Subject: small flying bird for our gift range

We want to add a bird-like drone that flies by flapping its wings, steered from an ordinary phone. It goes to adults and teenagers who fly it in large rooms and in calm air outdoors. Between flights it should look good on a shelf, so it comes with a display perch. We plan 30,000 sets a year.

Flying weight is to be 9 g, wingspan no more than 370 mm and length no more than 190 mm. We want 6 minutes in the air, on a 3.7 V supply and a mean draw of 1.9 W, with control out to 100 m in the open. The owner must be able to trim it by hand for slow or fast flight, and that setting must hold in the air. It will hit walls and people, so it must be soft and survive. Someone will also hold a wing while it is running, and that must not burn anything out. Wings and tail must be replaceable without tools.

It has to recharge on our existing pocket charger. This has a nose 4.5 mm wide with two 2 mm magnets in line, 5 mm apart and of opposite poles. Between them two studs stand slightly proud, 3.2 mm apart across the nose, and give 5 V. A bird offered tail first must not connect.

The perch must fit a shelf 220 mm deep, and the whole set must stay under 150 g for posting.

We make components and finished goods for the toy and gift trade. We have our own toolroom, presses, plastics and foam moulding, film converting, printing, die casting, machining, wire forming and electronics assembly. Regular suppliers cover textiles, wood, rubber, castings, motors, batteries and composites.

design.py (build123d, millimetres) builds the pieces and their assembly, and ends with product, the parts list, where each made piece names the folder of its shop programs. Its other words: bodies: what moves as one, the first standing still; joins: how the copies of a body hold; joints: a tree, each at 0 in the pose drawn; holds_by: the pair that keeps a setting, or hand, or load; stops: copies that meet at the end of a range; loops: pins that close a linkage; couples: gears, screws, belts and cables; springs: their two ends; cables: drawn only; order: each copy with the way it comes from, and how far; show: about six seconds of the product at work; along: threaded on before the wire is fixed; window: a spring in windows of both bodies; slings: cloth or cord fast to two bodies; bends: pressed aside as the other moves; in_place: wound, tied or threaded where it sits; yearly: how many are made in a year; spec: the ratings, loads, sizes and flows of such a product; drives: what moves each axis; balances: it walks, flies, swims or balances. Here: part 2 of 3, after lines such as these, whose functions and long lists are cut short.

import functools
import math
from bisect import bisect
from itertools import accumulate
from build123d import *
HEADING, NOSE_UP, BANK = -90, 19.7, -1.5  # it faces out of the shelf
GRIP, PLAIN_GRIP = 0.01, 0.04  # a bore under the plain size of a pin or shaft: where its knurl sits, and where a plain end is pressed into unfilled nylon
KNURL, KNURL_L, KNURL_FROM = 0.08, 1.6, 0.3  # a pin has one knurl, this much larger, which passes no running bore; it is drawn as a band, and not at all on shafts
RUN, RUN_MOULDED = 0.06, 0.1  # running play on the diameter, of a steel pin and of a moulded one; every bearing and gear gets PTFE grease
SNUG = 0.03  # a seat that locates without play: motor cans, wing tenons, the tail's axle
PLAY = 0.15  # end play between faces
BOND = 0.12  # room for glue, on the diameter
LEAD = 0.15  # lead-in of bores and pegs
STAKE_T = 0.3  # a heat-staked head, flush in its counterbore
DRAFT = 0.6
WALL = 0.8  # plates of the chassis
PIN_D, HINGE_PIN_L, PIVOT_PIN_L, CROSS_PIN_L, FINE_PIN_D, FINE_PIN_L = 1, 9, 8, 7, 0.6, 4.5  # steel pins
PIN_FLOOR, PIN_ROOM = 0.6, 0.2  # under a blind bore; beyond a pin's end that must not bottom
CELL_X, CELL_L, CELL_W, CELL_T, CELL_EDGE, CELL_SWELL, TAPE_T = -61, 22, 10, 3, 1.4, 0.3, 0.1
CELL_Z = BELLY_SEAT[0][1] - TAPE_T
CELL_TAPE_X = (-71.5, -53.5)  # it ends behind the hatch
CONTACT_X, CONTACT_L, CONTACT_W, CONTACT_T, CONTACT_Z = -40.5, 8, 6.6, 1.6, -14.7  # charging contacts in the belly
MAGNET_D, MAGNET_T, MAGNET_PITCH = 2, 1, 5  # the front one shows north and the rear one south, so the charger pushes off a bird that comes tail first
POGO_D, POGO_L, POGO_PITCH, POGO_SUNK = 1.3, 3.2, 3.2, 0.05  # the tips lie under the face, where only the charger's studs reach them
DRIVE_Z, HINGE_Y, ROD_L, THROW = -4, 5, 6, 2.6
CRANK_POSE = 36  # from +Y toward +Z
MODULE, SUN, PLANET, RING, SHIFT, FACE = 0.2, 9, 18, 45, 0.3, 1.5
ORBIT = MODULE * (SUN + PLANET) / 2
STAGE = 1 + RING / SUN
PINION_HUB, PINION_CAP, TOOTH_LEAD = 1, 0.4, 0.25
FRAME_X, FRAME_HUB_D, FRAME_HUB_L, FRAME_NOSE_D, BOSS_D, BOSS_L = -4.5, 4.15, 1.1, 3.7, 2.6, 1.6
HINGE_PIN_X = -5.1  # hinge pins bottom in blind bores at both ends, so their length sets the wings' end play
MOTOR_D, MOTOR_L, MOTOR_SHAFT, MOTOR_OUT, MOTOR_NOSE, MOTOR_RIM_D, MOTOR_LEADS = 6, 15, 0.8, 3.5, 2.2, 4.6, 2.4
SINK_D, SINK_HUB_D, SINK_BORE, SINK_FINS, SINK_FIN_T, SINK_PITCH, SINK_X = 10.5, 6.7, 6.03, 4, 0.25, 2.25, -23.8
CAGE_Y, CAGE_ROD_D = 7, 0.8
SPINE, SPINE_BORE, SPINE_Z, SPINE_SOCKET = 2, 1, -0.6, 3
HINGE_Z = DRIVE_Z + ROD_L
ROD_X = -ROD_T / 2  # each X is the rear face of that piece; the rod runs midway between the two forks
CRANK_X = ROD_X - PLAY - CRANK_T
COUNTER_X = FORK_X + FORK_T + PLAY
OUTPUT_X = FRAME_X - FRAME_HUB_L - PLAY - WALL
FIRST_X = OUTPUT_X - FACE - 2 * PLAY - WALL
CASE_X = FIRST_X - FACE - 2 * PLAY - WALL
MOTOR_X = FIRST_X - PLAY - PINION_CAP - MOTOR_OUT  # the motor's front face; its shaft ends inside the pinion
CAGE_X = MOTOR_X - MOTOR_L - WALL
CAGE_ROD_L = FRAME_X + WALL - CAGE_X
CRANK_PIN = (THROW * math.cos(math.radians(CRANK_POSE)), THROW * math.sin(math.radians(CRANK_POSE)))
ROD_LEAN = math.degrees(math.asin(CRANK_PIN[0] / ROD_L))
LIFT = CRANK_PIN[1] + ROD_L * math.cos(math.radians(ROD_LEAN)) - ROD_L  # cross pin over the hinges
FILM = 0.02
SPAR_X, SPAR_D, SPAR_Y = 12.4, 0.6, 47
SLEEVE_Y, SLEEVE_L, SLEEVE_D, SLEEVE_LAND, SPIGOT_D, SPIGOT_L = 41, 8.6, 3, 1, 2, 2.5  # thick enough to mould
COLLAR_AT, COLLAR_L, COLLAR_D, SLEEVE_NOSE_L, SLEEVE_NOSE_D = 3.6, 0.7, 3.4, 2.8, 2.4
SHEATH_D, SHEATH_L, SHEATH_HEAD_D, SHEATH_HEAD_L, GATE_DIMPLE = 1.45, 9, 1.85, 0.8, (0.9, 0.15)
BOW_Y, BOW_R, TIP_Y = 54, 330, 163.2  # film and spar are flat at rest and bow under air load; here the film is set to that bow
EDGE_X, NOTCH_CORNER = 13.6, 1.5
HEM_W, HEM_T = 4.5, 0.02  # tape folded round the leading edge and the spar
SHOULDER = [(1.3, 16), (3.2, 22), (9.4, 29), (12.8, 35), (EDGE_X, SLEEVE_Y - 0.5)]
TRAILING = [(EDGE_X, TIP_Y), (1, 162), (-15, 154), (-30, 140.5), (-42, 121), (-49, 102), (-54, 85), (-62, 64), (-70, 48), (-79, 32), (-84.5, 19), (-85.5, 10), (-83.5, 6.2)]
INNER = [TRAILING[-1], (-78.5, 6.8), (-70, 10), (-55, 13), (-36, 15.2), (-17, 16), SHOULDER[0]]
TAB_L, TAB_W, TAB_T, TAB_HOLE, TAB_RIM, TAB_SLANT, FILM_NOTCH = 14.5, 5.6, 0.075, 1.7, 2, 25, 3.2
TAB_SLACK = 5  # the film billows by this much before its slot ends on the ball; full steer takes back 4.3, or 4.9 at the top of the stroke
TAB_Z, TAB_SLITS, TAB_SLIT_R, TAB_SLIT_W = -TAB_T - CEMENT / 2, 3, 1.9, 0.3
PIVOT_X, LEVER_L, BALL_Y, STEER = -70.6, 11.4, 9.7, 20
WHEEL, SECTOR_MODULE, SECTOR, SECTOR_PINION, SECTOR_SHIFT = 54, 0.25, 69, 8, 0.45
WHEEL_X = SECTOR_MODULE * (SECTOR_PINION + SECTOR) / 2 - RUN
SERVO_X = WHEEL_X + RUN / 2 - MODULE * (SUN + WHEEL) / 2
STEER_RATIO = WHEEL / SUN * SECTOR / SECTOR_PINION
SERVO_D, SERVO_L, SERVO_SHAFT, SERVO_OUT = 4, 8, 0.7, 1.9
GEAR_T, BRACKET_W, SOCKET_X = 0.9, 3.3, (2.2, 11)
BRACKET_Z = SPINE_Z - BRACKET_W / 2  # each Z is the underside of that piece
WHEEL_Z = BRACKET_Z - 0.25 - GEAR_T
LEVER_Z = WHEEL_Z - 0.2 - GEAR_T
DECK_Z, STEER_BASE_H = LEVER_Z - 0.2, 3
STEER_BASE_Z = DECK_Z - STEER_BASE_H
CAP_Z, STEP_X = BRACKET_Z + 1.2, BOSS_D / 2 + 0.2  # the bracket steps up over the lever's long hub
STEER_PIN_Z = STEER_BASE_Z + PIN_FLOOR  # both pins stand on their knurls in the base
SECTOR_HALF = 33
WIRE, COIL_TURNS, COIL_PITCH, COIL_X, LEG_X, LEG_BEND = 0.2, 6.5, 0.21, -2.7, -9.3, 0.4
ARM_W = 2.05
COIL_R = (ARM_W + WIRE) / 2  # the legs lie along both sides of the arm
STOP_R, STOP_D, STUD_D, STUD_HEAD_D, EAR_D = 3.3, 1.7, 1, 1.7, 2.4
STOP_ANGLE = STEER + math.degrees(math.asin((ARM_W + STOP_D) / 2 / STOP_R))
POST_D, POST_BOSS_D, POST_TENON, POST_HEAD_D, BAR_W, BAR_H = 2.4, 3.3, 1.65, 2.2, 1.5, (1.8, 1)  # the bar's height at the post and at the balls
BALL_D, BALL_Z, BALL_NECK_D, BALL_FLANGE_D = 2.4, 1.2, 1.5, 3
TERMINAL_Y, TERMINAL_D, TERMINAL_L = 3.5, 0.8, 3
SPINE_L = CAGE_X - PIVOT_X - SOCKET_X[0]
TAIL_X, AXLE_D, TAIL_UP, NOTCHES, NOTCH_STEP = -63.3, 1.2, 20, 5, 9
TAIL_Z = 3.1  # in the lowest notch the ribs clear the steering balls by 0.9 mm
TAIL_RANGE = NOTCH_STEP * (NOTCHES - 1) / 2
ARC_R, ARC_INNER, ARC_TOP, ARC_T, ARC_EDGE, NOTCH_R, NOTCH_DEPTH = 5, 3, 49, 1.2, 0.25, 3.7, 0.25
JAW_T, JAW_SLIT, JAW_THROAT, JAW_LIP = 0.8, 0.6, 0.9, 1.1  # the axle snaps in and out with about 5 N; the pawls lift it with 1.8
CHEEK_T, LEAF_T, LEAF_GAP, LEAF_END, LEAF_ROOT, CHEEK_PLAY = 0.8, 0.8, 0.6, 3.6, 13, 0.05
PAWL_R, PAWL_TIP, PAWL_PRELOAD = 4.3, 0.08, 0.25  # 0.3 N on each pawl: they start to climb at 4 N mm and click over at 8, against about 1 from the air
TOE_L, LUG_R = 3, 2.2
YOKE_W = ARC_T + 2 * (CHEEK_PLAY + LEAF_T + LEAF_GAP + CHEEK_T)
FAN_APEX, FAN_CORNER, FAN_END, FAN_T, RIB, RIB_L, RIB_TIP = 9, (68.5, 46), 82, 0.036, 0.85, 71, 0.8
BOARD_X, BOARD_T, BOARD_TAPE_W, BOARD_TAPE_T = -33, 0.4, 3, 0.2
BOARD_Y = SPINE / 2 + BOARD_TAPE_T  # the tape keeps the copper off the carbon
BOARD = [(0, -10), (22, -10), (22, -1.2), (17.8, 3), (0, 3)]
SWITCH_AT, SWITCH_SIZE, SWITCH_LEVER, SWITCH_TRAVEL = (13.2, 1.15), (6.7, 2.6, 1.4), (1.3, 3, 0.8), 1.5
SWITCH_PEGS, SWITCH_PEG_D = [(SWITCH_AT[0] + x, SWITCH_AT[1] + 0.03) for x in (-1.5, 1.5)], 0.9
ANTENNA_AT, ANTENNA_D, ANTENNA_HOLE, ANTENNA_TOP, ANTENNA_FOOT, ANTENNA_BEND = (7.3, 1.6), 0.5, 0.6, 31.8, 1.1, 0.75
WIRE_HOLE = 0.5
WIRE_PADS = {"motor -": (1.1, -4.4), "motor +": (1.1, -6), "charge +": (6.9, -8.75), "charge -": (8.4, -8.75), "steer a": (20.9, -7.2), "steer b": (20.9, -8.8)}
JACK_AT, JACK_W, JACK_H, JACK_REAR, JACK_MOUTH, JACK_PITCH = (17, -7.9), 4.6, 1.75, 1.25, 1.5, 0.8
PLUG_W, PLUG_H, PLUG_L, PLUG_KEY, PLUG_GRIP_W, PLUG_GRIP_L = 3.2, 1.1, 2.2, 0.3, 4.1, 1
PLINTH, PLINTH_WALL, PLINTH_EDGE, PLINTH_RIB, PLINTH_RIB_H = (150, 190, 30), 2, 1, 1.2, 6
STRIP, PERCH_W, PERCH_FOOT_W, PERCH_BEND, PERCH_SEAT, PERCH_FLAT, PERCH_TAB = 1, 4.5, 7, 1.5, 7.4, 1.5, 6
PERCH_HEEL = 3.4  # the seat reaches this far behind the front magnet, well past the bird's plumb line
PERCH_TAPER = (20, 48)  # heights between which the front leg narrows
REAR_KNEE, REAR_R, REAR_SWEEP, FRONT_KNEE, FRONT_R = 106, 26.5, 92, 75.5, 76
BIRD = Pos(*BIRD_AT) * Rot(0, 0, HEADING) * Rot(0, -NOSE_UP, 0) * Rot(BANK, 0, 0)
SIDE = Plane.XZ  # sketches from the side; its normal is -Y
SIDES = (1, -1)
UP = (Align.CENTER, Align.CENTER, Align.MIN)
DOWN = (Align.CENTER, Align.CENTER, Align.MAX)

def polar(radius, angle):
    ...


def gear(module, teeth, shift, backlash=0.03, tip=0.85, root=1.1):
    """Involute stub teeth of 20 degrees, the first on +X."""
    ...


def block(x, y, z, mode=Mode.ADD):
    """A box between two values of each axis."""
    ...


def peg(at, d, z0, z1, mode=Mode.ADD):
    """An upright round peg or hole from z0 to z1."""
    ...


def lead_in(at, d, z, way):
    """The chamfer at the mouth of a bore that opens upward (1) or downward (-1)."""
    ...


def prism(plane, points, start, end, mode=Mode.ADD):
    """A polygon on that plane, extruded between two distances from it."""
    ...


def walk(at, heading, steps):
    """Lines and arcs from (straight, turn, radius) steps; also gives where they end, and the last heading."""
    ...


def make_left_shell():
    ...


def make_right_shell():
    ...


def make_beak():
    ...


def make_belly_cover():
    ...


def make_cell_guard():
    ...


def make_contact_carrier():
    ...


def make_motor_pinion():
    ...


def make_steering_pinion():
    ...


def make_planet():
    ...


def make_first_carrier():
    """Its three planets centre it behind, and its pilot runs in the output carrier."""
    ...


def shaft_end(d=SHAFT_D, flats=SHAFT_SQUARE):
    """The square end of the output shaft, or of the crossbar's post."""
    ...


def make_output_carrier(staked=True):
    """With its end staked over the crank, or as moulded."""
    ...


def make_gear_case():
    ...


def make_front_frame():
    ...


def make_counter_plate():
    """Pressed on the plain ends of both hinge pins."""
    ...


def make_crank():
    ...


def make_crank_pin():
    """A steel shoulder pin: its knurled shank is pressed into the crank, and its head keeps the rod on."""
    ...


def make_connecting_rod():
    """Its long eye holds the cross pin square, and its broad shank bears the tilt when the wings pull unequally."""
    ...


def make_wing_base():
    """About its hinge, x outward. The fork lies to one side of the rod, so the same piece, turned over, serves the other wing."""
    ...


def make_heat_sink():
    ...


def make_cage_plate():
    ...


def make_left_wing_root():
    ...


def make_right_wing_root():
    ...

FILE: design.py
def make_sleeve():
    """Pushed dry on the wing root's spigot, then glued at its mouth: the tight land behind keeps the glue from the swivel."""
    nose = SLEEVE_L - SLEEVE_NOSE_L
    with BuildPart() as part:
        peg((0, 0), SLEEVE_D, 0, nose)
        with Locations((0, 0, nose)):
            Cone(SLEEVE_D / 2, SLEEVE_NOSE_D / 2, SLEEVE_NOSE_L, align=UP)
        peg((0, 0), COLLAR_D, COLLAR_AT, COLLAR_AT + COLLAR_L)
        peg((0, 0), SPIGOT_D + BOND, 0, SPIGOT_L - SLEEVE_LAND, Mode.SUBTRACT)
        peg((0, 0), SPIGOT_D, 0, SPIGOT_L + SHEATH_HEAD_L + 2 * PLAY, Mode.SUBTRACT)
        peg((0, 0), SHEATH_D + RUN_MOULDED, 0, SLEEVE_L, Mode.SUBTRACT)
    return part.part


def make_sheath():
    with BuildPart() as part:
        peg((0, 0), SHEATH_HEAD_D, 0, SHEATH_HEAD_L)
        peg((0, 0), SHEATH_D, 0, SHEATH_L)
        chamfer(part.edges().group_by(Axis.Z)[-1], LEAD)
        peg((0, 0), GATE_DIMPLE[0], 0, GATE_DIMPLE[1], Mode.SUBTRACT)
        peg((0, 0), SPAR_D + RUN, SPAR_Y - SLEEVE_Y - SPIGOT_L - PLAY, SHEATH_L, Mode.SUBTRACT)
    return part.part


def bow(y, z=0.0):
    """Where a point that lies z above the film's underside at span y comes to on the bowed wing."""
    angle = math.asin((y - BOW_Y) / BOW_R)
    return BOW_Y + (BOW_R - z) * math.sin(angle), BOW_R - (BOW_R - z) * math.cos(angle)


def make_spar():
    """From the spar's axis, along +Y."""
    with BuildPart() as part:  # straight as bought, drawn with the wing's bow
        with BuildLine(Plane.YZ):
            Line((SPAR_Y, -SPAR_D / 2), (BOW_Y, -SPAR_D / 2))
            TangentArc((BOW_Y, -SPAR_D / 2), bow(TIP_Y - 1.5, -SPAR_D / 2), tangent=(1, 0))
        with BuildSketch(Plane((0, SPAR_Y, -SPAR_D / 2), z_dir=(0, 1, 0))):
            Circle(SPAR_D / 2)
        sweep()
    return part.part


HEM_ARC = math.degrees(math.asin((TIP_Y - 2 - BOW_Y) / BOW_R))


def make_spar_tape():
    """About the centre of the wing's bow: it lies on the film, turns round its edge and the spar, and sticks to its underside."""
    edge, aft, r = EDGE_X - SPAR_X, EDGE_X - SPAR_X - HEM_W, SPAR_D / 2
    touch = polar(r, 2 * math.degrees(math.atan(r / edge)) - 90)
    with BuildSketch() as wrapped:
        Polygon((aft - 1, 0), (-edge, 0), (-touch[0], touch[1] - r), (touch[0], touch[1] - r), (edge, 0), (edge, FILM), (aft - 1, FILM), align=None)
        with Locations((0, -r)):
            Circle(r)
    with BuildPart() as part:
        with BuildSketch(Plane.XZ.shift_origin((0, 0, -BOW_R))):
            add(wrapped.face())
            offset(amount=HEM_T)
            add(wrapped.face(), mode=Mode.SUBTRACT)
            with Locations((aft, 0)):
                Rectangle(2, 1, align=(Align.MAX, Align.CENTER), mode=Mode.SUBTRACT)
        revolve(axis=Axis.X, revolution_arc=HEM_ARC)
    return part.part


def wing_plan(side):
    """The wing film from above."""
    turned = lambda points: [(x, side * y) for x, y in points]
    notch, end = SPAR_X - COLLAR_D / 2 - 0.3, SLEEVE_Y + SPIGOT_L + PLAY + SHEATH_L + 0.4
    with BuildSketch() as sketch:
        with BuildLine():
            for curve in (SHOULDER, TRAILING, INNER):
                Spline(*turned(curve))
            Polyline(*turned([SHOULDER[-1], (notch, SHOULDER[-1][1]), (notch, end), (EDGE_X, end), TRAILING[0]]))
        make_face()
        fillet([v for v in sketch.vertices() if abs(v.X - notch) < 1e-6], NOTCH_CORNER)
        with Locations(Pos(PIVOT_X - LEVER_L, side * BALL_Y) * Rot(0, 0, side * TAB_SLANT) * Pos(-TAB_SLACK, 0)):  # clears the tab's slot
            SlotCenterToCenter(2 * TAB_SLACK, FILM_NOTCH, mode=Mode.SUBTRACT)
    return sketch.face()


def wing_film(side):
    with BuildPart() as part:
        with BuildSketch(Plane.YZ):
            with BuildLine():
                tips = [(side * y, z) for y, z in (bow(TIP_Y + 2), bow(TIP_Y + 2, FILM))]
                Polyline((side * BOW_Y, 0), (0, 0), (0, FILM), (side * BOW_Y, FILM))
                TangentArc((side * BOW_Y, 0), tips[0], tangent=(side, 0))
                TangentArc((side * BOW_Y, FILM), tips[1], tangent=(side, 0))
                Line(*tips)
            make_face()
        extrude(amount=100, both=True)
        extrude(Pos(0, 0, -1) * wing_plan(side), amount=30, dir=(0, 0, 1), mode=Mode.INTERSECT)
    return part.part


def make_left_wing_film():
    return wing_film(1)


def make_right_wing_film():
    return wing_film(-1)


def make_wing_tab():
    """About the ball at rest; x along the film's pull."""
    rear = TAB_SLACK + TAB_HOLE / 2 + TAB_RIM
    with BuildPart() as part:
        with BuildSketch():
            with Locations((TAB_L / 2 - rear, 0)):
                RectangleRounded(TAB_L, TAB_W, 2)
            with Locations((-TAB_SLACK / 2, 0)):
                SlotCenterToCenter(TAB_SLACK, TAB_HOLE, mode=Mode.SUBTRACT)
            with PolarLocations(TAB_SLIT_R / 2, TAB_SLITS, -90, 270):  # the lips between the slits fold back over the ball
                Rectangle(TAB_SLIT_R, TAB_SLIT_W, mode=Mode.SUBTRACT)
        extrude(amount=TAB_T)
    return part.part


# Steering unit: origin on the lever's pivot, heights as in the bird's frame


STOPS = [polar(STOP_R, 180 + side * STOP_ANGLE) for side in SIDES]


def make_steering_base(staked=True):
    """With the studs of its two posts staked over the bracket, or as moulded."""
    low, shelf, ring = STEER_BASE_Z, STEER_BASE_Z + WALL, DECK_Z - SERVO_L / 2
    post = lambda z: STOP_D / 2 + (LEVER_Z - z) * math.tan(math.radians(DRAFT))
    with BuildPart() as part:
        with BuildSketch(Plane.XY.offset(low)):
            with Locations(((WHEEL_X + COIL_X) / 2, 0)):
                SlotCenterToCenter(WHEEL_X - COIL_X, BOSS_D + 0.2)
            with Locations(((LEG_X - WALL / 2) / 2, 0)):
                Rectangle(WALL / 2 - LEG_X, ARM_W)
            with Locations((SERVO_X, 0)):
                SlotCenterToCenter(2 * TERMINAL_Y, BOSS_D, rotation=90)
        extrude(amount=WALL)
        block((0, WHEEL_X), (-WALL / 2, WALL / 2), (low, DECK_Z - 0.3))
        peg((SERVO_X, 0), SERVO_D + 2 * WALL, ring, DECK_Z)
        peg((COIL_X, 0), ARM_W - 2 * PLAY, shelf, DECK_Z - PLAY)  # the spring's post
        block((LEG_X - WALL / 2, LEG_X + WALL / 2), (-ARM_W / 2, ARM_W / 2), (shelf, DECK_Z - PLAY))  # holds the spring's tips apart, just under the lever
        for side, at in zip(SIDES, STOPS):
            with Locations(Rot(0, 0, 180 + side * STOP_ANGLE)):
                block((0, STOP_R), (-WALL / 2, WALL / 2), (low, DECK_Z - 0.3))
            with Locations((*at, low)):
                Cone(post(low), post(CAP_Z), CAP_Z - low, align=UP)
            if staked:
                peg(at, STUD_D, CAP_Z, CAP_Z + WALL)
                peg(at, STUD_HEAD_D, CAP_Z + WALL, CAP_Z + WALL + STAKE_T)
            else:
                peg(at, STUD_D, CAP_Z, CAP_Z + WALL + STAKE_T * (STUD_HEAD_D / STUD_D) ** 2)
        if not staked:
            chamfer(part.edges().group_by(Axis.Z)[-1], LEAD)
        for x, d in ((0, PIN_D), (WHEEL_X, FINE_PIN_D)):
            peg((x, 0), BOSS_D, low, DECK_Z)
            peg((x, 0), d - GRIP, STEER_PIN_Z, DECK_Z, Mode.SUBTRACT)
            lead_in((x, 0), d - GRIP, DECK_Z, 1)
        peg((SERVO_X, 0), SERVO_D + SNUG, ring, DECK_Z, Mode.SUBTRACT)
        lead_in((SERVO_X, 0), SERVO_D + SNUG, ring, -1)
        for way in (-1, 1):
            peg((SERVO_X, way * TERMINAL_Y), TERMINAL_D - GRIP, low, shelf, Mode.SUBTRACT)
            lead_in((SERVO_X, way * TERMINAL_Y), TERMINAL_D - GRIP, low, -1)
    return part.part


def make_steering_wheel():
    """The spoked wheel on z = 0, with its pinion under it. Its pin stands in the base alone, and the bracket keeps it on."""
    low, top, rim = DECK_Z + PLAY / 2 - WHEEL_Z, BRACKET_Z - PLAY / 2 - WHEEL_Z, MODULE * WHEEL / 2 - 1.4
    with BuildPart() as part:
        extrude(gear(MODULE, WHEEL, -SHIFT), amount=GEAR_T)
        with BuildSketch() as windows:
            Circle(rim)
            Circle(1.9, mode=Mode.SUBTRACT)
            for angle in (0, 90):
                Rectangle(2 * rim + 1, GEAR_T, rotation=angle + 45, mode=Mode.SUBTRACT)
            fillet(windows.vertices(), 0.4)
        extrude(amount=GEAR_T, mode=Mode.SUBTRACT)
        extrude(Rot(0, 0, 180) * gear(SECTOR_MODULE, SECTOR_PINION, SECTOR_SHIFT, tip=0.9, root=1.05), amount=low)
        peg((0, 0), BOSS_D, GEAR_T, top)
        peg((0, 0), FINE_PIN_D + RUN, low, top, Mode.SUBTRACT)
        lead_in((0, 0), FINE_PIN_D + RUN, low, -1)
    return part.part


def make_steering_lever():
    reach, top = SECTOR_MODULE * SECTOR / 2, LEVER_Z + ARM_W
    fan = lambda radius, half: [(0, 0), polar(radius, -half), (radius, 0), polar(radius, half)]
    with BuildPart() as part:
        with BuildSketch(Plane.XY.offset(LEVER_Z)):
            add(gear(SECTOR_MODULE, SECTOR, -SECTOR_SHIFT, root=1.25), rotation=180 / SECTOR)
            Polygon(*fan(reach + 3, SECTOR_HALF - 1.2), align=None, mode=Mode.INTERSECT)
            with Locations((SERVO_X + 0.3, 0)):
                Ellipse(3, 3.5)
            with Locations((SERVO_X + 0.6, 0)):  # the loop round the motor's shaft
                Ellipse(2.2, 2.5, mode=Mode.SUBTRACT)
        extrude(amount=GEAR_T)
        block((-LEVER_L, 0), (-ARM_W / 2, ARM_W / 2), (LEVER_Z, top))
        peg((0, 0), BOSS_D, DECK_Z + PLAY / 2, CAP_Z - PLAY / 2)
        peg((0, 0), PIN_D + RUN, DECK_Z, CAP_Z, Mode.SUBTRACT)
        lead_in((0, 0), PIN_D + RUN, DECK_Z + PLAY / 2, -1)
        peg((-LEVER_L, 0), POST_BOSS_D, LEVER_Z, top)
        extrude(Pos(-LEVER_L, 0, LEVER_Z) * shaft_end(POST_HEAD_D, POST_TENON), amount=ARM_W, mode=Mode.SUBTRACT)
        peg((-LEVER_L, 0), POST_HEAD_D, LEVER_Z, LEVER_Z + STAKE_T, Mode.SUBTRACT)
    return part.part


def make_crossbar(staked=True):
    """About its post; with its tenon staked under the lever, or as moulded."""
    seat, top, foot, tenon = TAB_Z, TAB_Z - PLAY, LEVER_Z + ARM_W, shaft_end(POST_HEAD_D, POST_TENON)
    with BuildPart() as part:
        prism(Plane.YZ, [(-BALL_Y, top), (-BALL_Y, top - BAR_H[1]), (0, top - BAR_H[0]), (BALL_Y, top - BAR_H[1]), (BALL_Y, top)], -BAR_W / 2, BAR_W / 2)
        peg((0, 0), POST_D, foot, seat - 0.05)
        head = STAKE_T if staked else STAKE_T * math.pi * POST_HEAD_D**2 / 4 / tenon.area
        extrude(Pos(0, 0, foot) * tenon, amount=STAKE_T - ARM_W - head)
        if staked:
            peg((0, 0), POST_HEAD_D, LEVER_Z, LEVER_Z + STAKE_T)
        else:
            chamfer(part.edges().group_by(Axis.Z)[0], LEAD / 2)
        for at in ((0, -BALL_Y), (0, BALL_Y)):
            peg(at, BALL_FLANGE_D, seat - WALL, seat)
            peg(at, BALL_NECK_D, seat, BALL_Z)
            with Locations((*at, BALL_Z)):
                Sphere(BALL_D / 2)
    return part.part


SPRING_Z = STEER_BASE_Z + WALL + WIRE / 2
SPRING_TIP_Z = LEVER_Z + ARM_W  # the tips reach the top of the arm, so they keep hold of it when the coil tilts on its post


def make_centring_spring():
    """About its coil, from the lowest wire; both legs run aft and turn up beside the lever."""
    reach, high, tip = LEG_X - COIL_X, COIL_TURNS * COIL_PITCH, SPRING_TIP_Z - SPRING_Z
    with BuildPart() as part:
        peg((0, 0), 2 * COIL_R + WIRE, -WIRE / 2, high + WIRE / 2)
        peg((0, 0), 2 * COIL_R - WIRE, -WIRE, high + WIRE, Mode.SUBTRACT)
        for y, z in ((-COIL_R, 0), (COIL_R, high)):
            with BuildLine():
                FilletPolyline((0, y, z), (reach, y, z), (reach, y, tip), radius=LEG_BEND)
            with BuildSketch(Plane((0, y, z), z_dir=(-1, 0, 0))):
                Circle(WIRE / 2 - 0.002)
            sweep()
    return part.part


def make_tail_bracket():
    """Caps the steering unit on the base's two posts, takes the spine, and carries the tail's bearing and notched arc."""
    top, axle, seat = BRACKET_Z + BRACKET_W, TAIL_X - PIVOT_X, (AXLE_D + SNUG) / 2
    bore = STEER_PIN_Z + PIVOT_PIN_L + PIN_ROOM
    foot, throat, floor = top - TAIL_Z, math.sqrt(seat**2 - JAW_THROAT**2 / 4), ARC_T / 2 - NOTCH_DEPTH
    on_axle = SIDE.shift_origin((axle, 0, TAIL_Z))
    with BuildPart() as arc:
        with Locations(on_axle):
            Cylinder(ARC_R, ARC_T)
            chamfer(arc.edges().filter_by(GeomType.CIRCLE), ARC_EDGE)
            Cylinder(ARC_INNER, ARC_T, mode=Mode.SUBTRACT)
        prism(on_axle, [(0, foot - 0.1), (0, 0), polar(2 * ARC_R, 180 - ARC_TOP), (-2 * ARC_R, foot - 0.1)], -ARC_T, ARC_T, Mode.INTERSECT)
        for k in range(NOTCHES):
            along, up = polar(1, 180 - (TAIL_UP - TAIL_RANGE + k * NOTCH_STEP))
            radial = Plane((axle, 0, TAIL_Z), x_dir=(0, 1, 0), z_dir=(along, 0, up))
            for way in (-1, 1):
                prism(radial, [(way * floor, 0), (way * ARC_T / 2, -NOTCH_DEPTH), (way * ARC_T / 2, NOTCH_DEPTH)], NOTCH_R, ARC_R + 0.1, Mode.SUBTRACT)
    with BuildPart() as part:
        with BuildSketch(Plane.YZ.offset(1)):
            with Locations((0, SPINE_Z)):
                RectangleRounded(BRACKET_W, BRACKET_W, 0.4)
        extrude(amount=SOCKET_X[1] - 1)
        block((0, STEP_X), (-BRACKET_W, BRACKET_W), (BRACKET_Z, CAP_Z), Mode.SUBTRACT)
        peg((0, 0), BOSS_D, CAP_Z, bore + PIN_FLOOR)
        with BuildSketch(Plane.XY.offset(CAP_Z)):  # the ears that lie on the posts
            Polygon(STOPS[0], (SOCKET_X[0] - EAR_D, 0), STOPS[1], align=None)
            offset(amount=EAR_D / 2)
            with Locations(*STOPS):
                Circle((STUD_D + RUN_MOULDED) / 2, mode=Mode.SUBTRACT)
        extrude(amount=WALL)
        add(arc.part)
        # The axle's bearing: two sprung jaws as wide as the bracket, open upward
        jaw = [(JAW_SLIT / 2, foot), (JAW_SLIT / 2, foot - 0.4), (JAW_SLIT / 2 + JAW_T, foot - 0.4), (JAW_SLIT / 2 + JAW_T, foot), (seat + JAW_T - 0.1, 0), (seat + JAW_T - 0.1, JAW_LIP),
               (seat + 0.3, JAW_LIP), (JAW_THROAT / 2, throat), (JAW_SLIT / 2, 0)]
        with BuildSketch(on_axle):
            for way in (-1, 1):
                Polygon(*[(way * x, z) for x, z in jaw][::way], align=None)
            Circle(seat, mode=Mode.SUBTRACT)
        extrude(amount=BRACKET_W / 2, both=True)
        # Lugs that stop the yoke's toes at the first and the last notch
        for way in (-1, 1):
            with Locations(Pos(axle, 0, TAIL_Z) * Rot(0, TAIL_UP - way * TAIL_RANGE, 0)):
                block((way * (AXLE_D / 2 + 0.01), way * (AXLE_D / 2 + WALL)), (-YOKE_W / 2, YOKE_W / 2), (-TOE_L - 0.7, -LUG_R))
        block((SOCKET_X[0], SOCKET_X[1]), (-(SPINE + BOND) / 2, (SPINE + BOND) / 2), (SPINE_Z - (SPINE + BOND) / 2, SPINE_Z + (SPINE + BOND) / 2), Mode.SUBTRACT)
        peg((0, 0), PIN_D - PLAIN_GRIP, CAP_Z, bore, Mode.SUBTRACT)
        lead_in((0, 0), PIN_D - PLAIN_GRIP, CAP_Z, -1)
    return part.part


# Tail: origin on its axle, the fan along -X


def make_tail_yoke():
    """Two cheeks carry the axle and reach down the bracket's sides; between them two leaves press their pawls into the arc's notches."""
    inner, half, heel = ARC_T / 2 + CHEEK_PLAY, AXLE_D / 2, -LEAF_ROOT
    slit, cheek, wide = inner + LEAF_T, BRACKET_W / 2 + CHEEK_PLAY, YOKE_W / 2
    spread = math.degrees(math.atan2(FAN_CORNER[1], FAN_CORNER[0] - FAN_APEX))
    tip = ARC_T / 2 - NOTCH_DEPTH - PAWL_PRELOAD  # the pawl is drawn into its notch by the leaf's preload
    with BuildPart() as part:
        block((heel - 1.2, 0), (-wide, wide), (-half, half))
        for way in (-1, 1):
            edge = Plane(Pos(-FAN_APEX, 0, 0) * Rot(0, 0, -way * spread) * SIDE.location)  # a tapered rib along each edge of the fan
            prism(edge, [(-RIB_L, half), (-RIB_L, half - RIB_TIP), (heel + FAN_APEX - 2, -half), (heel + FAN_APEX, -half), (heel + FAN_APEX, half)], *sorted((0, way * RIB)))
            block((heel, -LEAF_END), (way * slit, way * (slit + LEAF_GAP)), (-half, half), Mode.SUBTRACT)
            block((-half, half), (way * cheek, way * wide), (-TOE_L, 0))
        block((heel, 0), (-inner, inner), (-half, half), Mode.SUBTRACT)
        block((-LEAF_END, 0), (-cheek, cheek), (-half, half), Mode.SUBTRACT)
        block((-LEAF_END, LEAF_GAP - LEAF_END), (-slit - LEAF_GAP, slit + LEAF_GAP), (-half, half), Mode.SUBTRACT)
        with Locations(SIDE):
            Cylinder(half, YOKE_W)
        for way in (-1, 1):
            with Locations(Plane((-PAWL_R, way * inner, 0), z_dir=(0, -way, 0))):
                Cone(inner - tip, PAWL_TIP, inner - tip - PAWL_TIP, align=UP)
    return part.part


def fan_plan():
    with BuildSketch() as sketch:
        with BuildLine():
            Polyline((-FAN_CORNER[0], FAN_CORNER[1]), (-FAN_APEX, 0), (-FAN_CORNER[0], -FAN_CORNER[1]))
            ThreePointArc((-FAN_CORNER[0], FAN_CORNER[1]), (-FAN_END, 0), (-FAN_CORNER[0], -FAN_CORNER[1]))
        make_face()
        fillet(sketch.vertices(), 0.6)
    return sketch.face()


def make_tail_fan():
    with BuildPart() as part:
        extrude(fan_plan(), amount=FAN_T, dir=(0, 0, 1))
    return part.part


# Electrics


def make_board():
    with BuildPart() as part:
        prism(Plane.XY, BOARD, 0, BOARD_T)
        for at in WIRE_PADS.values():
            peg(at, WIRE_HOLE, 0, BOARD_T, Mode.SUBTRACT)
        for at in SWITCH_PEGS:
            peg(at, SWITCH_PEG_D, 0, BOARD_T, Mode.SUBTRACT)
        peg(ANTENNA_AT, ANTENNA_HOLE, 0, BOARD_T, Mode.SUBTRACT)
    return part.part


def make_antenna():
    """A quarter wave for 2.4 GHz; its foot stands in the board along z, the whip rises along y."""
    with BuildPart() as part:
        with BuildLine():
            FilletPolyline((0, 0, ANTENNA_FOOT), (0, 0, -ANTENNA_BEND - 0.1), (0, ANTENNA_TOP - ANTENNA_AT[1], -ANTENNA_BEND - 0.1), radius=ANTENNA_BEND)
        with BuildSketch(Plane.XY.offset(ANTENNA_FOOT)):
            Circle(ANTENNA_D / 2)
        sweep()
    return part.part


# Perch and plinth


def perch_seat():
    """The point under the front magnet, where the strip meets the contact carrier's lower edge."""
    at = (BIRD * Pos(CONTACT_X + MAGNET_PITCH / 2, 0, CONTACT_Z)).position
    return at - Vector(0, 0, PERCH_W / 2 * abs(math.sin(math.radians(BANK))) / math.cos(math.radians(NOSE_UP)))


def perch_legs():
    """Each leg from the seat downward, as its start, heading and (straight, turn, radius) steps, on the strip's centre line."""
    high, legs = perch_seat().Z - PLINTH[2], []
    start = Vector(0, high) + Vector(*polar(STRIP / 2, NOSE_UP - 90)) + Vector(*polar(-PERCH_HEEL, NOSE_UP))
    rear = [(0, REAR_KNEE, PERCH_BEND), (PERCH_FLAT, -REAR_SWEEP, REAR_R)]
    front = [(PERCH_SEAT, -FRONT_KNEE, PERCH_BEND), (PERCH_FLAT, FRONT_KNEE - NOSE_UP - 90, FRONT_R)]
    at, heading = walk(start, 180 + NOSE_UP, rear)[1:]
    ankle = 270 - heading
    rear.append(((at.Y - STRIP / 2 - PERCH_BEND * math.sin(math.radians(ankle))) / math.cos(math.radians(ankle)), ankle, PERCH_BEND))
    for heading, steps in ((180 + NOSE_UP, rear), (NOSE_UP, front)):
        legs.append((start, heading, [*steps, (walk(start, heading, steps)[1].Y + PERCH_TAB, 0, 0)]))
    return legs


def make_perch():
    """One strip: rear leg, seat and front leg; x along the bird, z = 0 on the plinth."""
    (rear, _, _), (front, _, _) = (walk(*leg) for leg in perch_legs())
    with BuildPart() as part:
        for edges, width in ((rear, PERCH_W), (front, PERCH_FOOT_W)):
            path = SIDE * Wire(edges)
            with BuildSketch(Plane(path @ 0, x_dir=(0, 1, 0), z_dir=path % 0)):
                Rectangle(width, STRIP)
            sweep(path=path)
        edge = [(PERCH_FOOT_W / 2, -10), (PERCH_FOOT_W / 2, PERCH_TAPER[0]), (PERCH_W / 2, PERCH_TAPER[1]), (PERCH_W / 2, 70), (10, 70), (10, -10)]
        for way in (-1, 1):
            prism(Plane.YZ, [(way * y, z) for y, z in edge], -5, 40, Mode.SUBTRACT)
    return part.part


PERCH = Pos(perch_seat().X, perch_seat().Y, PLINTH[2]) * Rot(0, 0, HEADING)


def make_plinth():
    width, depth, height = PLINTH
    under = height - PLINTH_WALL
    with BuildPart() as part:
        with BuildSketch():
            RectangleRounded(width, depth, 2 * PLINTH_EDGE)
        extrude(amount=height, taper=DRAFT)
        fillet(part.edges().group_by(Axis.Z)[-1], PLINTH_EDGE)
        with BuildSketch():  # hollow and ribbed
            RectangleRounded(width - 2 * PLINTH_WALL, depth - 2 * PLINTH_WALL, PLINTH_EDGE)
        extrude(amount=under, taper=DRAFT, mode=Mode.SUBTRACT)
        for way in (-1, 1):
            for size, at in (((PLINTH_RIB, depth - PLINTH_WALL - 1), (way * width / 4, 0)), ((width - PLINTH_WALL - 1, PLINTH_RIB), (0, way * depth / 4))):
                with BuildSketch(Plane.XY.offset(under)):
                    with Locations(at):
                        Rectangle(*size)
                extrude(amount=-PLINTH_RIB_H, taper=DRAFT)
        for leg, wide in zip(perch_legs(), (PERCH_W, PERCH_FOOT_W)):
            foot = Plane(PERCH * Pos(walk(*leg)[1].X, 0, 0))
            with BuildSketch(foot.offset(-PLINTH_WALL)):
                RectangleRounded(STRIP + 2 * PLINTH_RIB + 0.4, wide + 2 * PLINTH_RIB + 0.4, PLINTH_EDGE)
            extrude(amount=PLINTH_WALL - PERCH_TAB - PLINTH_RIB, taper=DRAFT)
            with BuildSketch(foot):
                Rectangle(STRIP + 0.2, wide + 0.2)
            extrude(amount=-PERCH_TAB, taper=DRAFT, mode=Mode.SUBTRACT)
    return part.part


# Bought parts


def rod(d, length, edge=0.0):
    with BuildPart() as part:
        Cylinder(d / 2, length, align=UP)
        if edge:
            chamfer(part.edges().filter_by(GeomType.CIRCLE), edge)
    return part.part


def knurled_pin(d, length, start=KNURL_FROM):
    """A ground pin with one knurl, which starts so far from its first end."""
    with BuildPart() as part:
        add(rod(d, length, 0.1))
        peg((0, 0), d + KNURL, start, start + KNURL_L)
    return part.part


def make_spine():
    with BuildPart() as part:
        Box(SPINE, SPINE, SPINE_L, align=DOWN)
        Cylinder(SPINE_BORE / 2, SPINE_L, align=DOWN, mode=Mode.SUBTRACT)
    return part.part


def motor_can(d, length, shaft, nose):
    """A coreless motor, its front face on z = 0."""
    with BuildPart() as part:
        Cylinder(d / 2, length, align=DOWN)
        fillet(part.edges().group_by(Axis.Z)[-1], 0.4)
        if nose:
            Cylinder(nose / 2, 0.5, align=UP)
        peg((0, 0), shaft + 0.06, 1.5 - length, 1, Mode.SUBTRACT)
    return part.part


def motor_rotor(length, shaft, out):
    with BuildPart() as part:
        peg((0, 0), shaft, 1.55 - length, out)
        chamfer(part.edges().group_by(Axis.Z)[-1], 0.1)
    return part.part


def make_cell():
    with BuildPart() as part:
        Box(CELL_L, CELL_W, CELL_T, align=DOWN)
        fillet(part.edges().filter_by(Axis.X), CELL_EDGE)
    return part.part


def make_cell_tape():
    with BuildPart() as part:
        block(CELL_TAPE_X, (-CELL_W / 2, CELL_W / 2), (0, TAPE_T))
    return part.part


def plug_body(grip=0.0):
    """The part of the cell's plug that enters the socket, or the tighter room for it; a rib along one side keys it."""
    low = (JACK_H - PLUG_H) / 2
    with BuildPart() as part:
        block((-PLUG_W / 2, PLUG_W / 2), (-JACK_MOUTH, PLUG_L - JACK_MOUTH), (-low, grip - low - PLUG_H))
        block((0, PLUG_W / 2 + PLUG_KEY), (-JACK_MOUTH, PLUG_L - JACK_MOUTH), (-low, -low - PLUG_KEY))
    return part.part


def make_cell_socket():
    with BuildPart() as part:
        block((-JACK_W / 2, JACK_W / 2), (-JACK_MOUTH, JACK_REAR), (-JACK_H, 0))
        add(plug_body(PLAIN_GRIP), mode=Mode.SUBTRACT)
    return part.part


def make_cell_plug():
    with BuildPart() as part:
        add(plug_body())
        block((-PLUG_GRIP_W / 2, PLUG_GRIP_W / 2), (-JACK_MOUTH - PLUG_GRIP_L, -JACK_MOUTH), (PLAY - JACK_H, -PLAY))
    return part.part


def make_board_tape():
    with BuildPart() as part:
        with Locations((BOARD[1][0] / 2, SPINE_Z, 0)):
            Box(BOARD[1][0] - 1, BOARD_TAPE_W, BOARD_TAPE_T, align=DOWN)
    return part.part


def make_contact_pin():
    with BuildPart() as part:
        peg((0, 0), POGO_D, 0.5, POGO_L - 0.8)
        peg((0, 0), 0.9, POGO_SUNK, 0.5)
        fillet(part.edges().group_by(Axis.Z)[0], 0.35)
        peg((0, 0), 0.6, 0.5, POGO_L)
    return part.part


def make_switch_case():
    length, width, height = SWITCH_SIZE
    with BuildPart() as part:
        Box(length, width, height, align=UP)
        reach = (SWITCH_LEVER[0] + SWITCH_TRAVEL) / 2
        block((-reach, reach), (0, width), (0.25, 0.35 + SWITCH_LEVER[2]), Mode.SUBTRACT)
        block((-reach - 0.6, reach + 0.6), (-0.85, 0.05), (0.25, 0.35 + SWITCH_LEVER[2]), Mode.SUBTRACT)
    return part.part


def make_switch_lever():
    with BuildPart() as part:
        block((-SWITCH_LEVER[0] / 2, SWITCH_LEVER[0] / 2), (0, SWITCH_SIZE[1] / 2 + SWITCH_LEVER[1]), (0.3, 0.3 + SWITCH_LEVER[2]))
        block((-SWITCH_LEVER[0] / 2 - 0.5, SWITCH_LEVER[0] / 2 + 0.5), (-0.8, 0), (0.3, 0.3 + SWITCH_LEVER[2]))
    return part.part

# Places


def on_drive(x, turn=0.0, y=0.0, z=0.0):
    return BIRD * Location(Plane((x, y, DRIVE_Z + z), x_dir=(0, 1, 0), z_dir=(1, 0, 0))) * Rot(0, 0, turn)


def on_steering(x=0.0, y=0.0, z=0.0):
    return BIRD * Pos(PIVOT_X + x, y, z)


def on_spar(side, y):
    return BIRD * Location(Plane((SPAR_X, side * y, -SPAR_D / 2), x_dir=(1, 0, 0), z_dir=(0, side, 0)))


def on_belly(x, y, z=0.0):
    return BIRD * Pos(CONTACT_X + x, y, CONTACT_Z + z)


ON_BOARD = BIRD * Location(Plane((BOARD_X, BOARD_Y, 0), x_dir=(-1, 0, 0), z_dir=(0, 1, 0)))
ON_TAIL = BIRD * Pos(TAIL_X, 0, TAIL_Z) * Rot(0, TAIL_UP, 0)
PLANETS = [on_drive(x - PLAY - FACE, CRANK_POSE + 120 * k) * Pos(ORBIT, 0, 0) * Rot(0, 0, 180 / PLANET) for x in (FIRST_X, OUTPUT_X) for k in range(3)]

if __name__ == "__main__":
    planet, wing_base, sleeve, sheath, spar, tab = make_planet(), make_wing_base(), make_sleeve(), make_sheath(), make_spar(), make_wing_tab()
    hinge_pin, cage_rod, magnet, contact = knurled_pin(PIN_D, HINGE_PIN_L), rod(CAGE_ROD_D, CAGE_ROD_L), rod(MAGNET_D, MAGNET_T, 0.15), make_contact_pin()
    terminal, spar_tape = rod(TERMINAL_D, TERMINAL_L, 0.08), make_spar_tape()
    assembly = Compound(children=[
        Location() * make_plinth(),  # Plinth-1
        PERCH * make_perch(),  # Perch-1
        BIRD * make_left_shell(),  # Left shell-1
        BIRD * make_right_shell(),  # Right shell-1
        BIRD * make_beak(),  # Beak-1
        BIRD * make_belly_cover(),  # Belly cover-1
        on_belly(0, 0) * make_contact_carrier(),  # Contact carrier-1
        *[on_belly(way * MAGNET_PITCH / 2, 0, (1 - way) * MAGNET_T / 2) * Rot(90 - 90 * way, 0, 0) * magnet for way in SIDES],  # Magnet
        *[on_belly(0, side * POGO_PITCH / 2) * contact for side in SIDES],  # Contact pin
        BIRD * Pos(CELL_X, 0, CELL_Z) * make_cell(),  # Cell-1
        BIRD * Pos(0, 0, CELL_Z) * make_cell_tape(),  # Cell tape-1
        ON_BOARD * Pos(*JACK_AT, 0) * make_cell_plug(),  # Cell plug-1
        ON_BOARD * Pos(*JACK_AT, 0) * make_cell_socket(),  # Cell socket-1
        on_steering(SERVO_X, 0, CELL_Z + TAPE_T) * make_cell_guard(),  # Cell guard-1
        on_drive(MOTOR_X) * motor_can(MOTOR_D, MOTOR_L, MOTOR_SHAFT, MOTOR_NOSE),  # Main motor-1
        on_drive(MOTOR_X) * motor_rotor(MOTOR_L, MOTOR_SHAFT, MOTOR_OUT),  # Main rotor-1
        on_drive(SINK_X) * make_heat_sink(),  # Heat sink-1
        on_drive(FIRST_X - PLAY - FACE - PINION_HUB, CRANK_POSE) * make_motor_pinion(),  # Motor pinion-1
        on_drive(CASE_X) * make_gear_case(),  # Gear case-1
        *[place * planet for place in PLANETS],  # Planet
        on_drive(FIRST_X, CRANK_POSE) * make_first_carrier(),  # First carrier-1
        on_drive(OUTPUT_X, CRANK_POSE) * make_output_carrier(),  # Output carrier-1
        on_drive(FRAME_X) * make_front_frame(),  # Front frame-1
        on_drive(CRANK_X, CRANK_POSE) * make_crank(),  # Crank-1
        on_drive(CRANK_X, CRANK_POSE, *CRANK_PIN) * make_crank_pin(),  # Crank pin-1
        on_drive(ROD_X, ROD_LEAN, *CRANK_PIN) * make_connecting_rod(),  # Connecting rod-1
        on_drive(-CROSS_PIN_L / 2, 0, 0, ROD_L + LIFT) * knurled_pin(PIN_D, CROSS_PIN_L, (CROSS_PIN_L - KNURL_L) / 2),  # Cross pin-1
        *[on_drive(HINGE_PIN_X, 0, side * HINGE_Y, ROD_L) * hinge_pin for side in SIDES],  # Hinge pin
        on_drive(0, 0, HINGE_Y, ROD_L) * wing_base,  # Wing base-1
        on_drive(0, 0, -HINGE_Y, ROD_L) * Rot(0, 180, 0) * wing_base,  # Wing base-2
        on_drive(COUNTER_X) * make_counter_plate(),  # Counter plate-1
        *[on_drive(CAGE_X, 0, side * CAGE_Y) * cage_rod for side in SIDES],  # Cage rod
        on_drive(CAGE_X) * make_cage_plate(),  # Cage plate-1
        on_drive(CAGE_X, 0, 0, SPINE_Z - DRIVE_Z) * make_spine(),  # Spine-1
        BIRD * make_left_wing_root(),  # Left wing root-1
        BIRD * make_right_wing_root(),  # Right wing root-1
        *[on_spar(side, SLEEVE_Y) * sleeve for side in SIDES],  # Sleeve
        *[on_spar(side, SLEEVE_Y + SPIGOT_L + PLAY) * sheath for side in SIDES],  # Sheath
        *[BIRD * Pos(SPAR_X, 0, 0) * Rot(0, 0, 90 - side * 90) * spar for side in SIDES],  # Spar
        BIRD * make_left_wing_film(),  # Left wing film-1
        BIRD * make_right_wing_film(),  # Right wing film-1
        *[BIRD * Pos(SPAR_X, side * BOW_Y, BOW_R) * Rot((side - 1) * HEM_ARC / 2, 0, 0) * spar_tape for side in SIDES],  # Spar tape
        *[on_steering(-LEVER_L, side * BALL_Y, TAB_Z) * Rot(0, 0, side * TAB_SLANT) * tab for side in SIDES],  # Wing tab
        on_steering() * make_steering_base(),  # Steering base-1
        on_steering(SERVO_X, 0, DECK_Z) * motor_can(SERVO_D, SERVO_L, SERVO_SHAFT, 0),  # Steering motor-1
        on_steering(SERVO_X, 0, DECK_Z) * motor_rotor(SERVO_L, SERVO_SHAFT, SERVO_OUT),  # Steering rotor-1
        on_steering(SERVO_X, 0, WHEEL_Z - 0.1 - PINION_HUB) * Rot(0, 0, 180 / SUN) * make_steering_pinion(),  # Steering pinion-1
        on_steering(WHEEL_X, 0, WHEEL_Z) * make_steering_wheel(),  # Steering wheel-1
        on_steering() * make_steering_lever(),  # Steering lever-1
        on_steering(-LEVER_L) * make_crossbar(),  # Crossbar-1
        on_steering(COIL_X, 0, SPRING_Z) * make_centring_spring(),  # Centring spring-1
        on_steering(0, 0, STEER_PIN_Z) * knurled_pin(PIN_D, PIVOT_PIN_L),  # Pivot pin-1
        on_steering(WHEEL_X, 0, STEER_PIN_Z) * knurled_pin(FINE_PIN_D, FINE_PIN_L),  # Wheel pin-1
        *[on_steering(SERVO_X, side * TERMINAL_Y, STEER_BASE_Z + WALL - TERMINAL_L) * terminal for side in SIDES],  # Terminal pin
        on_steering() * make_tail_bracket(),  # Tail bracket-1
        ON_TAIL * make_tail_yoke(),  # Tail yoke-1
        ON_TAIL * Pos(0, 0, AXLE_D / 2) * make_tail_fan(),  # Tail fan-1
        ON_BOARD * make_board(),  # Board-1
        ON_BOARD * make_board_tape(),  # Board tape-1
        ON_BOARD * Pos(*SWITCH_AT, BOARD_T) * make_switch_case(),  # Switch case-1
        ON_BOARD * Pos(*SWITCH_AT, BOARD_T) * Pos(-SWITCH_TRAVEL / 2, 0, 0) * make_switch_lever(),  # Switch lever-1
        ON_BOARD * Pos(*ANTENNA_AT, 0) * make_antenna(),  # Antenna-1
    ])


def at(x, y, z):
    """A point of the bird in the product's frame."""
    return [round(v, 4) for v in (BIRD * Pos(x, y, z)).position]


def way(x, y, z):
    return [round(v, 6) for v in (BIRD * Pos(x, y, z)).position - BIRD.position]


def lead(d, finish, *points):
    """A soldered lead through points of the bird, with each corner rounded to three diameters."""
    points = [Vector(*p) for p in points]
    steps = [(b - a).normalized() for a, b in zip(points, points[1:])]
    marks = [(points[0], steps[0])]
    for corner, before, after in zip(points[1:], steps, steps[1:]):
        reach = 3 * d * math.tan(math.radians(before.get_angle(after) / 2))
        marks += [(corner - before * reach, before), (corner + after * reach, after)]
    return {"d": d, "finish": finish, "through": [["frame", at(*p), way(*w)] for p, w in [*marks, (points[-1], steps[-1])]]}


def from_pad(name, y):
    """A lead's way through its hole and out of the back of the board, as far as y."""
    x, z = BOARD_X - WIRE_PADS[name][0], WIRE_PADS[name][1]
    return (x, BOARD_Y + BOARD_T / 2, z), (x, y, z)


def cell_lead(finish, pole):
    """From the plug's pole (1, 0 or -1, from aft) down through the hatch, across in front of the cell and into it: slack enough to plug it in with the cell held clear."""
    x, y, z = BOARD_X - JACK_AT[0] - pole * JACK_PITCH, BOARD_Y - JACK_H / 2, JACK_AT[1] - JACK_MOUTH - PLUG_GRIP_L
    front, level = CELL_X + CELL_L / 2, CELL_Z - 1.3 - 0.6 * pole
    return lead(CELL_LEAD, finish, (x, y, z), (x, y, z - 1 - 0.2 * pole), (front + 2 - 0.2 * pole, 2.4, level), (front + 2, -3.2, level), (front, -3.8, level))


def put(copies, direction=None, travel=12):
    step = {"put": copies.split(", ")}
    return {**step, "from": direction, "travel": travel} if direction else step


def made(material, finish, **more):
    return {"material": material, "finish": finish, **more}


def bought(name, material, finish, grams, **more):
    return {"bought": name, "material": material, "finish": finish, "grams": grams, **more}


def hinge(name, on, point, axis, **more):
    return {"name": name, "type": "hinge", "on": on, "moves": name, "at": point, "axis": axis, **more}


FORE, AFT, LEFT, RIGHT, ABOVE, BELOW = way(1, 0, 0), way(-1, 0, 0), way(0, 1, 0), way(0, -1, 0), way(0, 0, 1), way(0, 0, -1)
WINGS = [("left", 1, 1), ("right", -1, 2)]
CROSS_PIN = at(0, 0, HINGE_Z + LIFT)
SERVO_END = (PIVOT_X + SERVO_X, DECK_Z - SERVO_L)
POWER_LEAD, CELL_LEAD, FINE_LEAD = 0.6, 0.5, 0.4  # AWG 30, 32 (1.5 A in its plug) and 34, over the sleeve
LEAD_OFF = MOTOR_LEADS / 2 * math.sqrt(0.5)  # where the leads leave the main motor, from its axis
MOTOR_TORQUE, MOTOR_RPM, MOTOR_FREE_RPM, GEARING = 0.00033, 35000, 53000, 0.8  # N m and speed under load; efficiency of the reducer
SERVO_TORQUE, SERVO_STALL, SERVO_RPM = 0.00003, 0.00005, 20000  # N m; speed under load
MOTOR_NM_PER_A, MOTOR_IDLE_A = 0.000667, 0.04
LOGIC_VOLTS, TRIP_STEP, SENSE_GAIN, SHUNT = 3, 33 / 64, 50, 0.033  # the comparator trips at this share of its supply, 1.55 V; the shunt in ohms
CURRENT_LIMIT = LOGIC_VOLTS * TRIP_STEP / SENSE_GAIN / SHUNT  # 0.94 A; with regulator (2%), shunt (1%), gain and offsets (1.4%), 0.90 to 0.98
WING_PULL = 0.075  # N on a ball from the tightened wing; with the spring, 1.2 N mm of the 1.24 that the steering is rated for
FLAP_PEAK = MOTOR_NM_PER_A * (CURRENT_LIMIT - MOTOR_IDLE_A) * STAGE**2 * GEARING
FLAP_TORQUE, STEER_TORQUE = MOTOR_TORQUE * STAGE**2 * GEARING, SERVO_TORQUE * STEER_RATIO * GEARING
MAIN_MOTOR = f"coreless motor {MOTOR_D} x {MOTOR_L}, shaft {MOTOR_SHAFT} x {MOTOR_OUT} with a knurled end, 3.7 V, {MOTOR_FREE_RPM} rpm, 1.2 W"
STEERING_MOTOR = f"coreless motor {SERVO_D} x {SERVO_L}, shaft {SERVO_SHAFT} x {SERVO_OUT} with a knurled end, 3.7 V, 0.1 W"
SWITCH = "slide switch SPDT, surface mount, right angle, 6.7 x 2.6, 1.5 mm travel, lever 3"
BLACK, FOAM_BLACK, FILM_BLACK, NATURAL = "#1b1b1b plastic", "#232323 foam", "#1d1e20 plastic", "#e6e2d6 plastic"
MADE = {
    "Plinth": made("ABS", "#141414 plastic"),
    "Perch": made("stainless steel 430", "blackened steel"),
    "Left shell": made("foam", FOAM_BLACK),
    "Right shell": made("foam", FOAM_BLACK),
    "Belly cover": made("PA6", BLACK),
    "Beak": made("TPU", "#b9b9b4 plastic"),
    "Cell guard": made("PC", "clear"),
    "Contact carrier": made("PA6", BLACK),
    "Heat sink": made("aluminium 6061-T6", "aluminium"),
    "Motor pinion": made("PA6", NATURAL),
    "Steering pinion": made("PA6", NATURAL),
    "Gear case": made("PA6", BLACK),
    "Planet": made("acetal (POM)", NATURAL),
    "First carrier": made("PA6", NATURAL),
    "Output carrier": made("PA6-GF30", NATURAL, set=True),
    "Front frame": made("PBT-GF30", BLACK),
    "Counter plate": made("PA6", BLACK),
    "Cage plate": made("PA6-GF30", BLACK),
    "Crank": made("PA6-GF30", BLACK),
    "Crank pin": made("stainless steel 304", "steel"),
    "Connecting rod": made("acetal (POM)", NATURAL),
    "Wing base": made("acetal (POM)", "#4a4a48 plastic"),
    "Left wing root": made("PA6-GF30", "#4a4a48 plastic"),
    "Right wing root": made("PA6-GF30", "#4a4a48 plastic"),
    "Sleeve": made("PA6", "#4a4a48 plastic"),
    "Sheath": made("PA6", "#4a4a48 plastic"),
    "Left wing film": made("PET", FILM_BLACK, flexible=True),
    "Right wing film": made("PET", FILM_BLACK, flexible=True),
    "Wing tab": made("PET", FILM_BLACK, flexible=True),
    "Steering base": made("PA6", BLACK, set=True),
    "Steering wheel": made("PA6", NATURAL),
    "Steering lever": made("PA6", BLACK),
    "Crossbar": made("acetal (POM)", BLACK, set=True),
    "Centring spring": made("stainless spring steel 301", "steel", flexible=True),
    "Tail bracket": made("PA6", BLACK),
    "Tail yoke": made("PA6-GF30", BLACK, flexible=True),
    "Tail fan": made("PET", FILM_BLACK, flexible=True),
    "Board": made("FR4", "green"),
    "Antenna": made("phosphor bronze", "black paint", flexible=True),
}

product = {
    "name": "Bionic Bird flapping-wing drone on its perch",
    "yearly": 30000,
    "pieces": {
        **{name: {"folder": name.lower().replace(" ", "_"), **entry} for name, entry in MADE.items()},
        "Main motor": bought(MAIN_MOTOR, "steel, nickel plated", "nickel", 1.6),
        "Main rotor": bought(MAIN_MOTOR, "stainless steel", "steel", 0.087),
        "Steering motor": bought(STEERING_MOTOR, "steel, nickel plated", "nickel", 0.4),
        "Steering rotor": bought(STEERING_MOTOR, "stainless steel", "steel", 0.026),
        "Cell": bought("lithium polymer pouch cell 301022, 3.7 V, 55 mAh, 20 C, three leads, with protection and 10k thermistor on its own board", "aluminium foil pouch", "aluminium", 1.6),
        "Cell plug": bought("keyed crimp plug DF52-3P-0.8C, 3 poles, 1.5 A, on the cell's leads", "PBT, with tinned copper contacts", "white plastic", 0.015),
        "Cell socket": bought("keyed board socket DF52-3S-0.8H, 3 poles, 1.5 A, surface mount", "LCP, with tinned copper contacts", NATURAL, 0.025),
        "Cell tape": bought(f"double-sided insulating tape, {CELL_W} wide, {CELL_TAPE_X[1] - CELL_TAPE_X[0]:.0f} long", "PET", "black plastic", 0.02),
        "Board tape": bought(f"double-sided insulating tape {BOARD_TAPE_T} thick, {BOARD_TAPE_W} wide", "PET", "black plastic", 0.015),
        "Spar tape": bought(f"self-adhesive polyester tape {HEM_T} thick, 10 wide", "PET", FILM_BLACK, 0.03, flexible=True),
        "Switch case": bought(SWITCH, "steel", "nickel", 0.04),
        "Switch lever": bought(SWITCH, "PA6", "white plastic", 0.01),
        "Contact pin": bought("spring contact pin 1.3 x 3.2, gold plated, 1 A", "brass", "gold", 0.02),
        "Magnet": {"bought": f"MAGNET {MAGNET_D}x{MAGNET_T}"},
        "Spine": bought("pultruded carbon tube 2 x 2, bore 1", "carbon fibre", "black plastic", 0.2),
        "Cage rod": bought("pultruded carbon rod 0.8", "carbon fibre", "black plastic", 0.02),
        "Spar": bought("pultruded carbon rod 0.6", "carbon fibre", "black plastic", 0.05, flexible=True),
        **{name: bought(f"pin for plastics {d} x {length}, ground, knurled {where} only", "stainless steel", "steel", round(0.0062 * d * d * length, 3))
           for name, d, length, where in (("Cross pin", PIN_D, CROSS_PIN_L, "in the middle"), ("Hinge pin", PIN_D, HINGE_PIN_L, "at one end"),
                                          ("Pivot pin", PIN_D, PIVOT_PIN_L, "at one end"), ("Wheel pin", FINE_PIN_D, FINE_PIN_L, "at one end"))},
        "Terminal pin": bought(f"solder terminal pin {TERMINAL_D} x {TERMINAL_L}, knurled, tinned", "brass", "tin", 0.013),
    },
    "bodies": {
        "frame": ["Plinth-1"],
        "flap": ["Output carrier-1", "Crank-1", "Crank pin-1"],
        "first carrier": ["First carrier-1"],
        "main rotor": ["Main rotor-1", "Motor pinion-1"],
        **{f"planet {k}": [f"Planet-{k}"] for k in range(1, 7)},
        "rod": ["Connecting rod-1", "Cross pin-1"],
        **{f"{name} wing": [f"Wing base-{k}", f"{name.title()} wing root-1", f"Sleeve-{k}"] for name, _, k in WINGS},
        **{f"{name} spar": [f"Sheath-{k}", f"Spar-{k}", f"{name.title()} wing film-1", f"Spar tape-{k}"] for name, _, k in WINGS},
        "steer": ["Steering lever-1", "Crossbar-1", "Wing tab-1", "Wing tab-2"],  # each tab belongs to its film, and rocks and slides on its ball
        "steering wheel": ["Steering wheel-1"],
        "steering rotor": ["Steering rotor-1", "Steering pinion-1"],
        "tail": ["Tail yoke-1", "Tail fan-1"],
        "switch": ["Switch lever-1"],
    },
    "joins": [
        ["Perch-1", "Plinth-1", "glue"], ["Magnet-1", "Perch-1", "magnet"],
        ["Left shell-1", "Right shell-1", "glue"],  # for good: the user changes only wings and tail
        *[[copy, f"{side} shell-1", "glue"] for side in ("Left", "Right") for copy in ("Gear case-1", "Beak-1", "Belly cover-1", "Contact carrier-1", "Cell guard-1", "Cell tape-1")],
        # Tapes hold by their own adhesive
        ["Cell-1", "Cell tape-1", "glue"], ["Cell guard-1", "Cell tape-1", "glue"], ["Board-1", "Board tape-1", "glue"], ["Board tape-1", "Spine-1", "glue"],
        *[[f"Magnet-{k}", "Contact carrier-1", "glue"] for k in (1, 2)],
        *[[f"Contact pin-{k}", "Contact carrier-1", "glue"] for k in (1, 2)],
        ["Main motor-1", "Gear case-1", "glue"], ["Main motor-1", "Cage plate-1", "glue"], ["Heat sink-1", "Main motor-1", "glue"],
        ["Motor pinion-1", "Main rotor-1", "press"], ["Front frame-1", "Gear case-1", "glue"], ["Output carrier-1", "Crank-1", "stake"],
        ["Crank pin-1", "Crank-1", "press"], ["Cross pin-1", "Connecting rod-1", "press"],
        *[[f"Hinge pin-{k}", plate, "press"] for k in (1, 2) for plate in ("Front frame-1", "Counter plate-1")],
        *[[f"Cage rod-{k}", plate, "glue"] for k in (1, 2) for plate in ("Front frame-1", "Cage plate-1")],
        ["Spine-1", "Right shell-1", "glue"], ["Spine-1", "Cage plate-1", "glue"], ["Spine-1", "Tail bracket-1", "glue"],
        ["Switch case-1", "Board-1", "solder"], ["Antenna-1", "Board-1", "solder"], ["Cell socket-1", "Board-1", "solder"], ["Cell plug-1", "Cell socket-1", "press"],
        ["Pivot pin-1", "Steering base-1", "press"], ["Wheel pin-1", "Steering base-1", "press"], ["Pivot pin-1", "Tail bracket-1", "press"], ["Steering base-1", "Tail bracket-1", "stake"],
        ["Steering motor-1", "Steering base-1", "glue"], *[[f"Terminal pin-{k}", "Steering base-1", "press"] for k in (1, 2)],
        ["Steering pinion-1", "Steering rotor-1", "press"], ["Crossbar-1", "Steering lever-1", "stake"],
        *[join for name, _, k in WINGS for join in (
            [f"{name.title()} wing root-1", f"Wing base-{k}", "snap"], [f"Sleeve-{k}", f"{name.title()} wing root-1", "glue"], [f"Spar-{k}", f"Sheath-{k}", "glue"],
            [f"{name.title()} wing film-1", f"Spar-{k}", "glue"],
            [f"Spar tape-{k}", f"Spar-{k}", "glue"], [f"Spar tape-{k}", f"{name.title()} wing film-1", "glue"], [f"Wing tab-{k}", "Crossbar-1", "snap"])],
        ["Tail fan-1", "Tail yoke-1", "glue"],
    ],
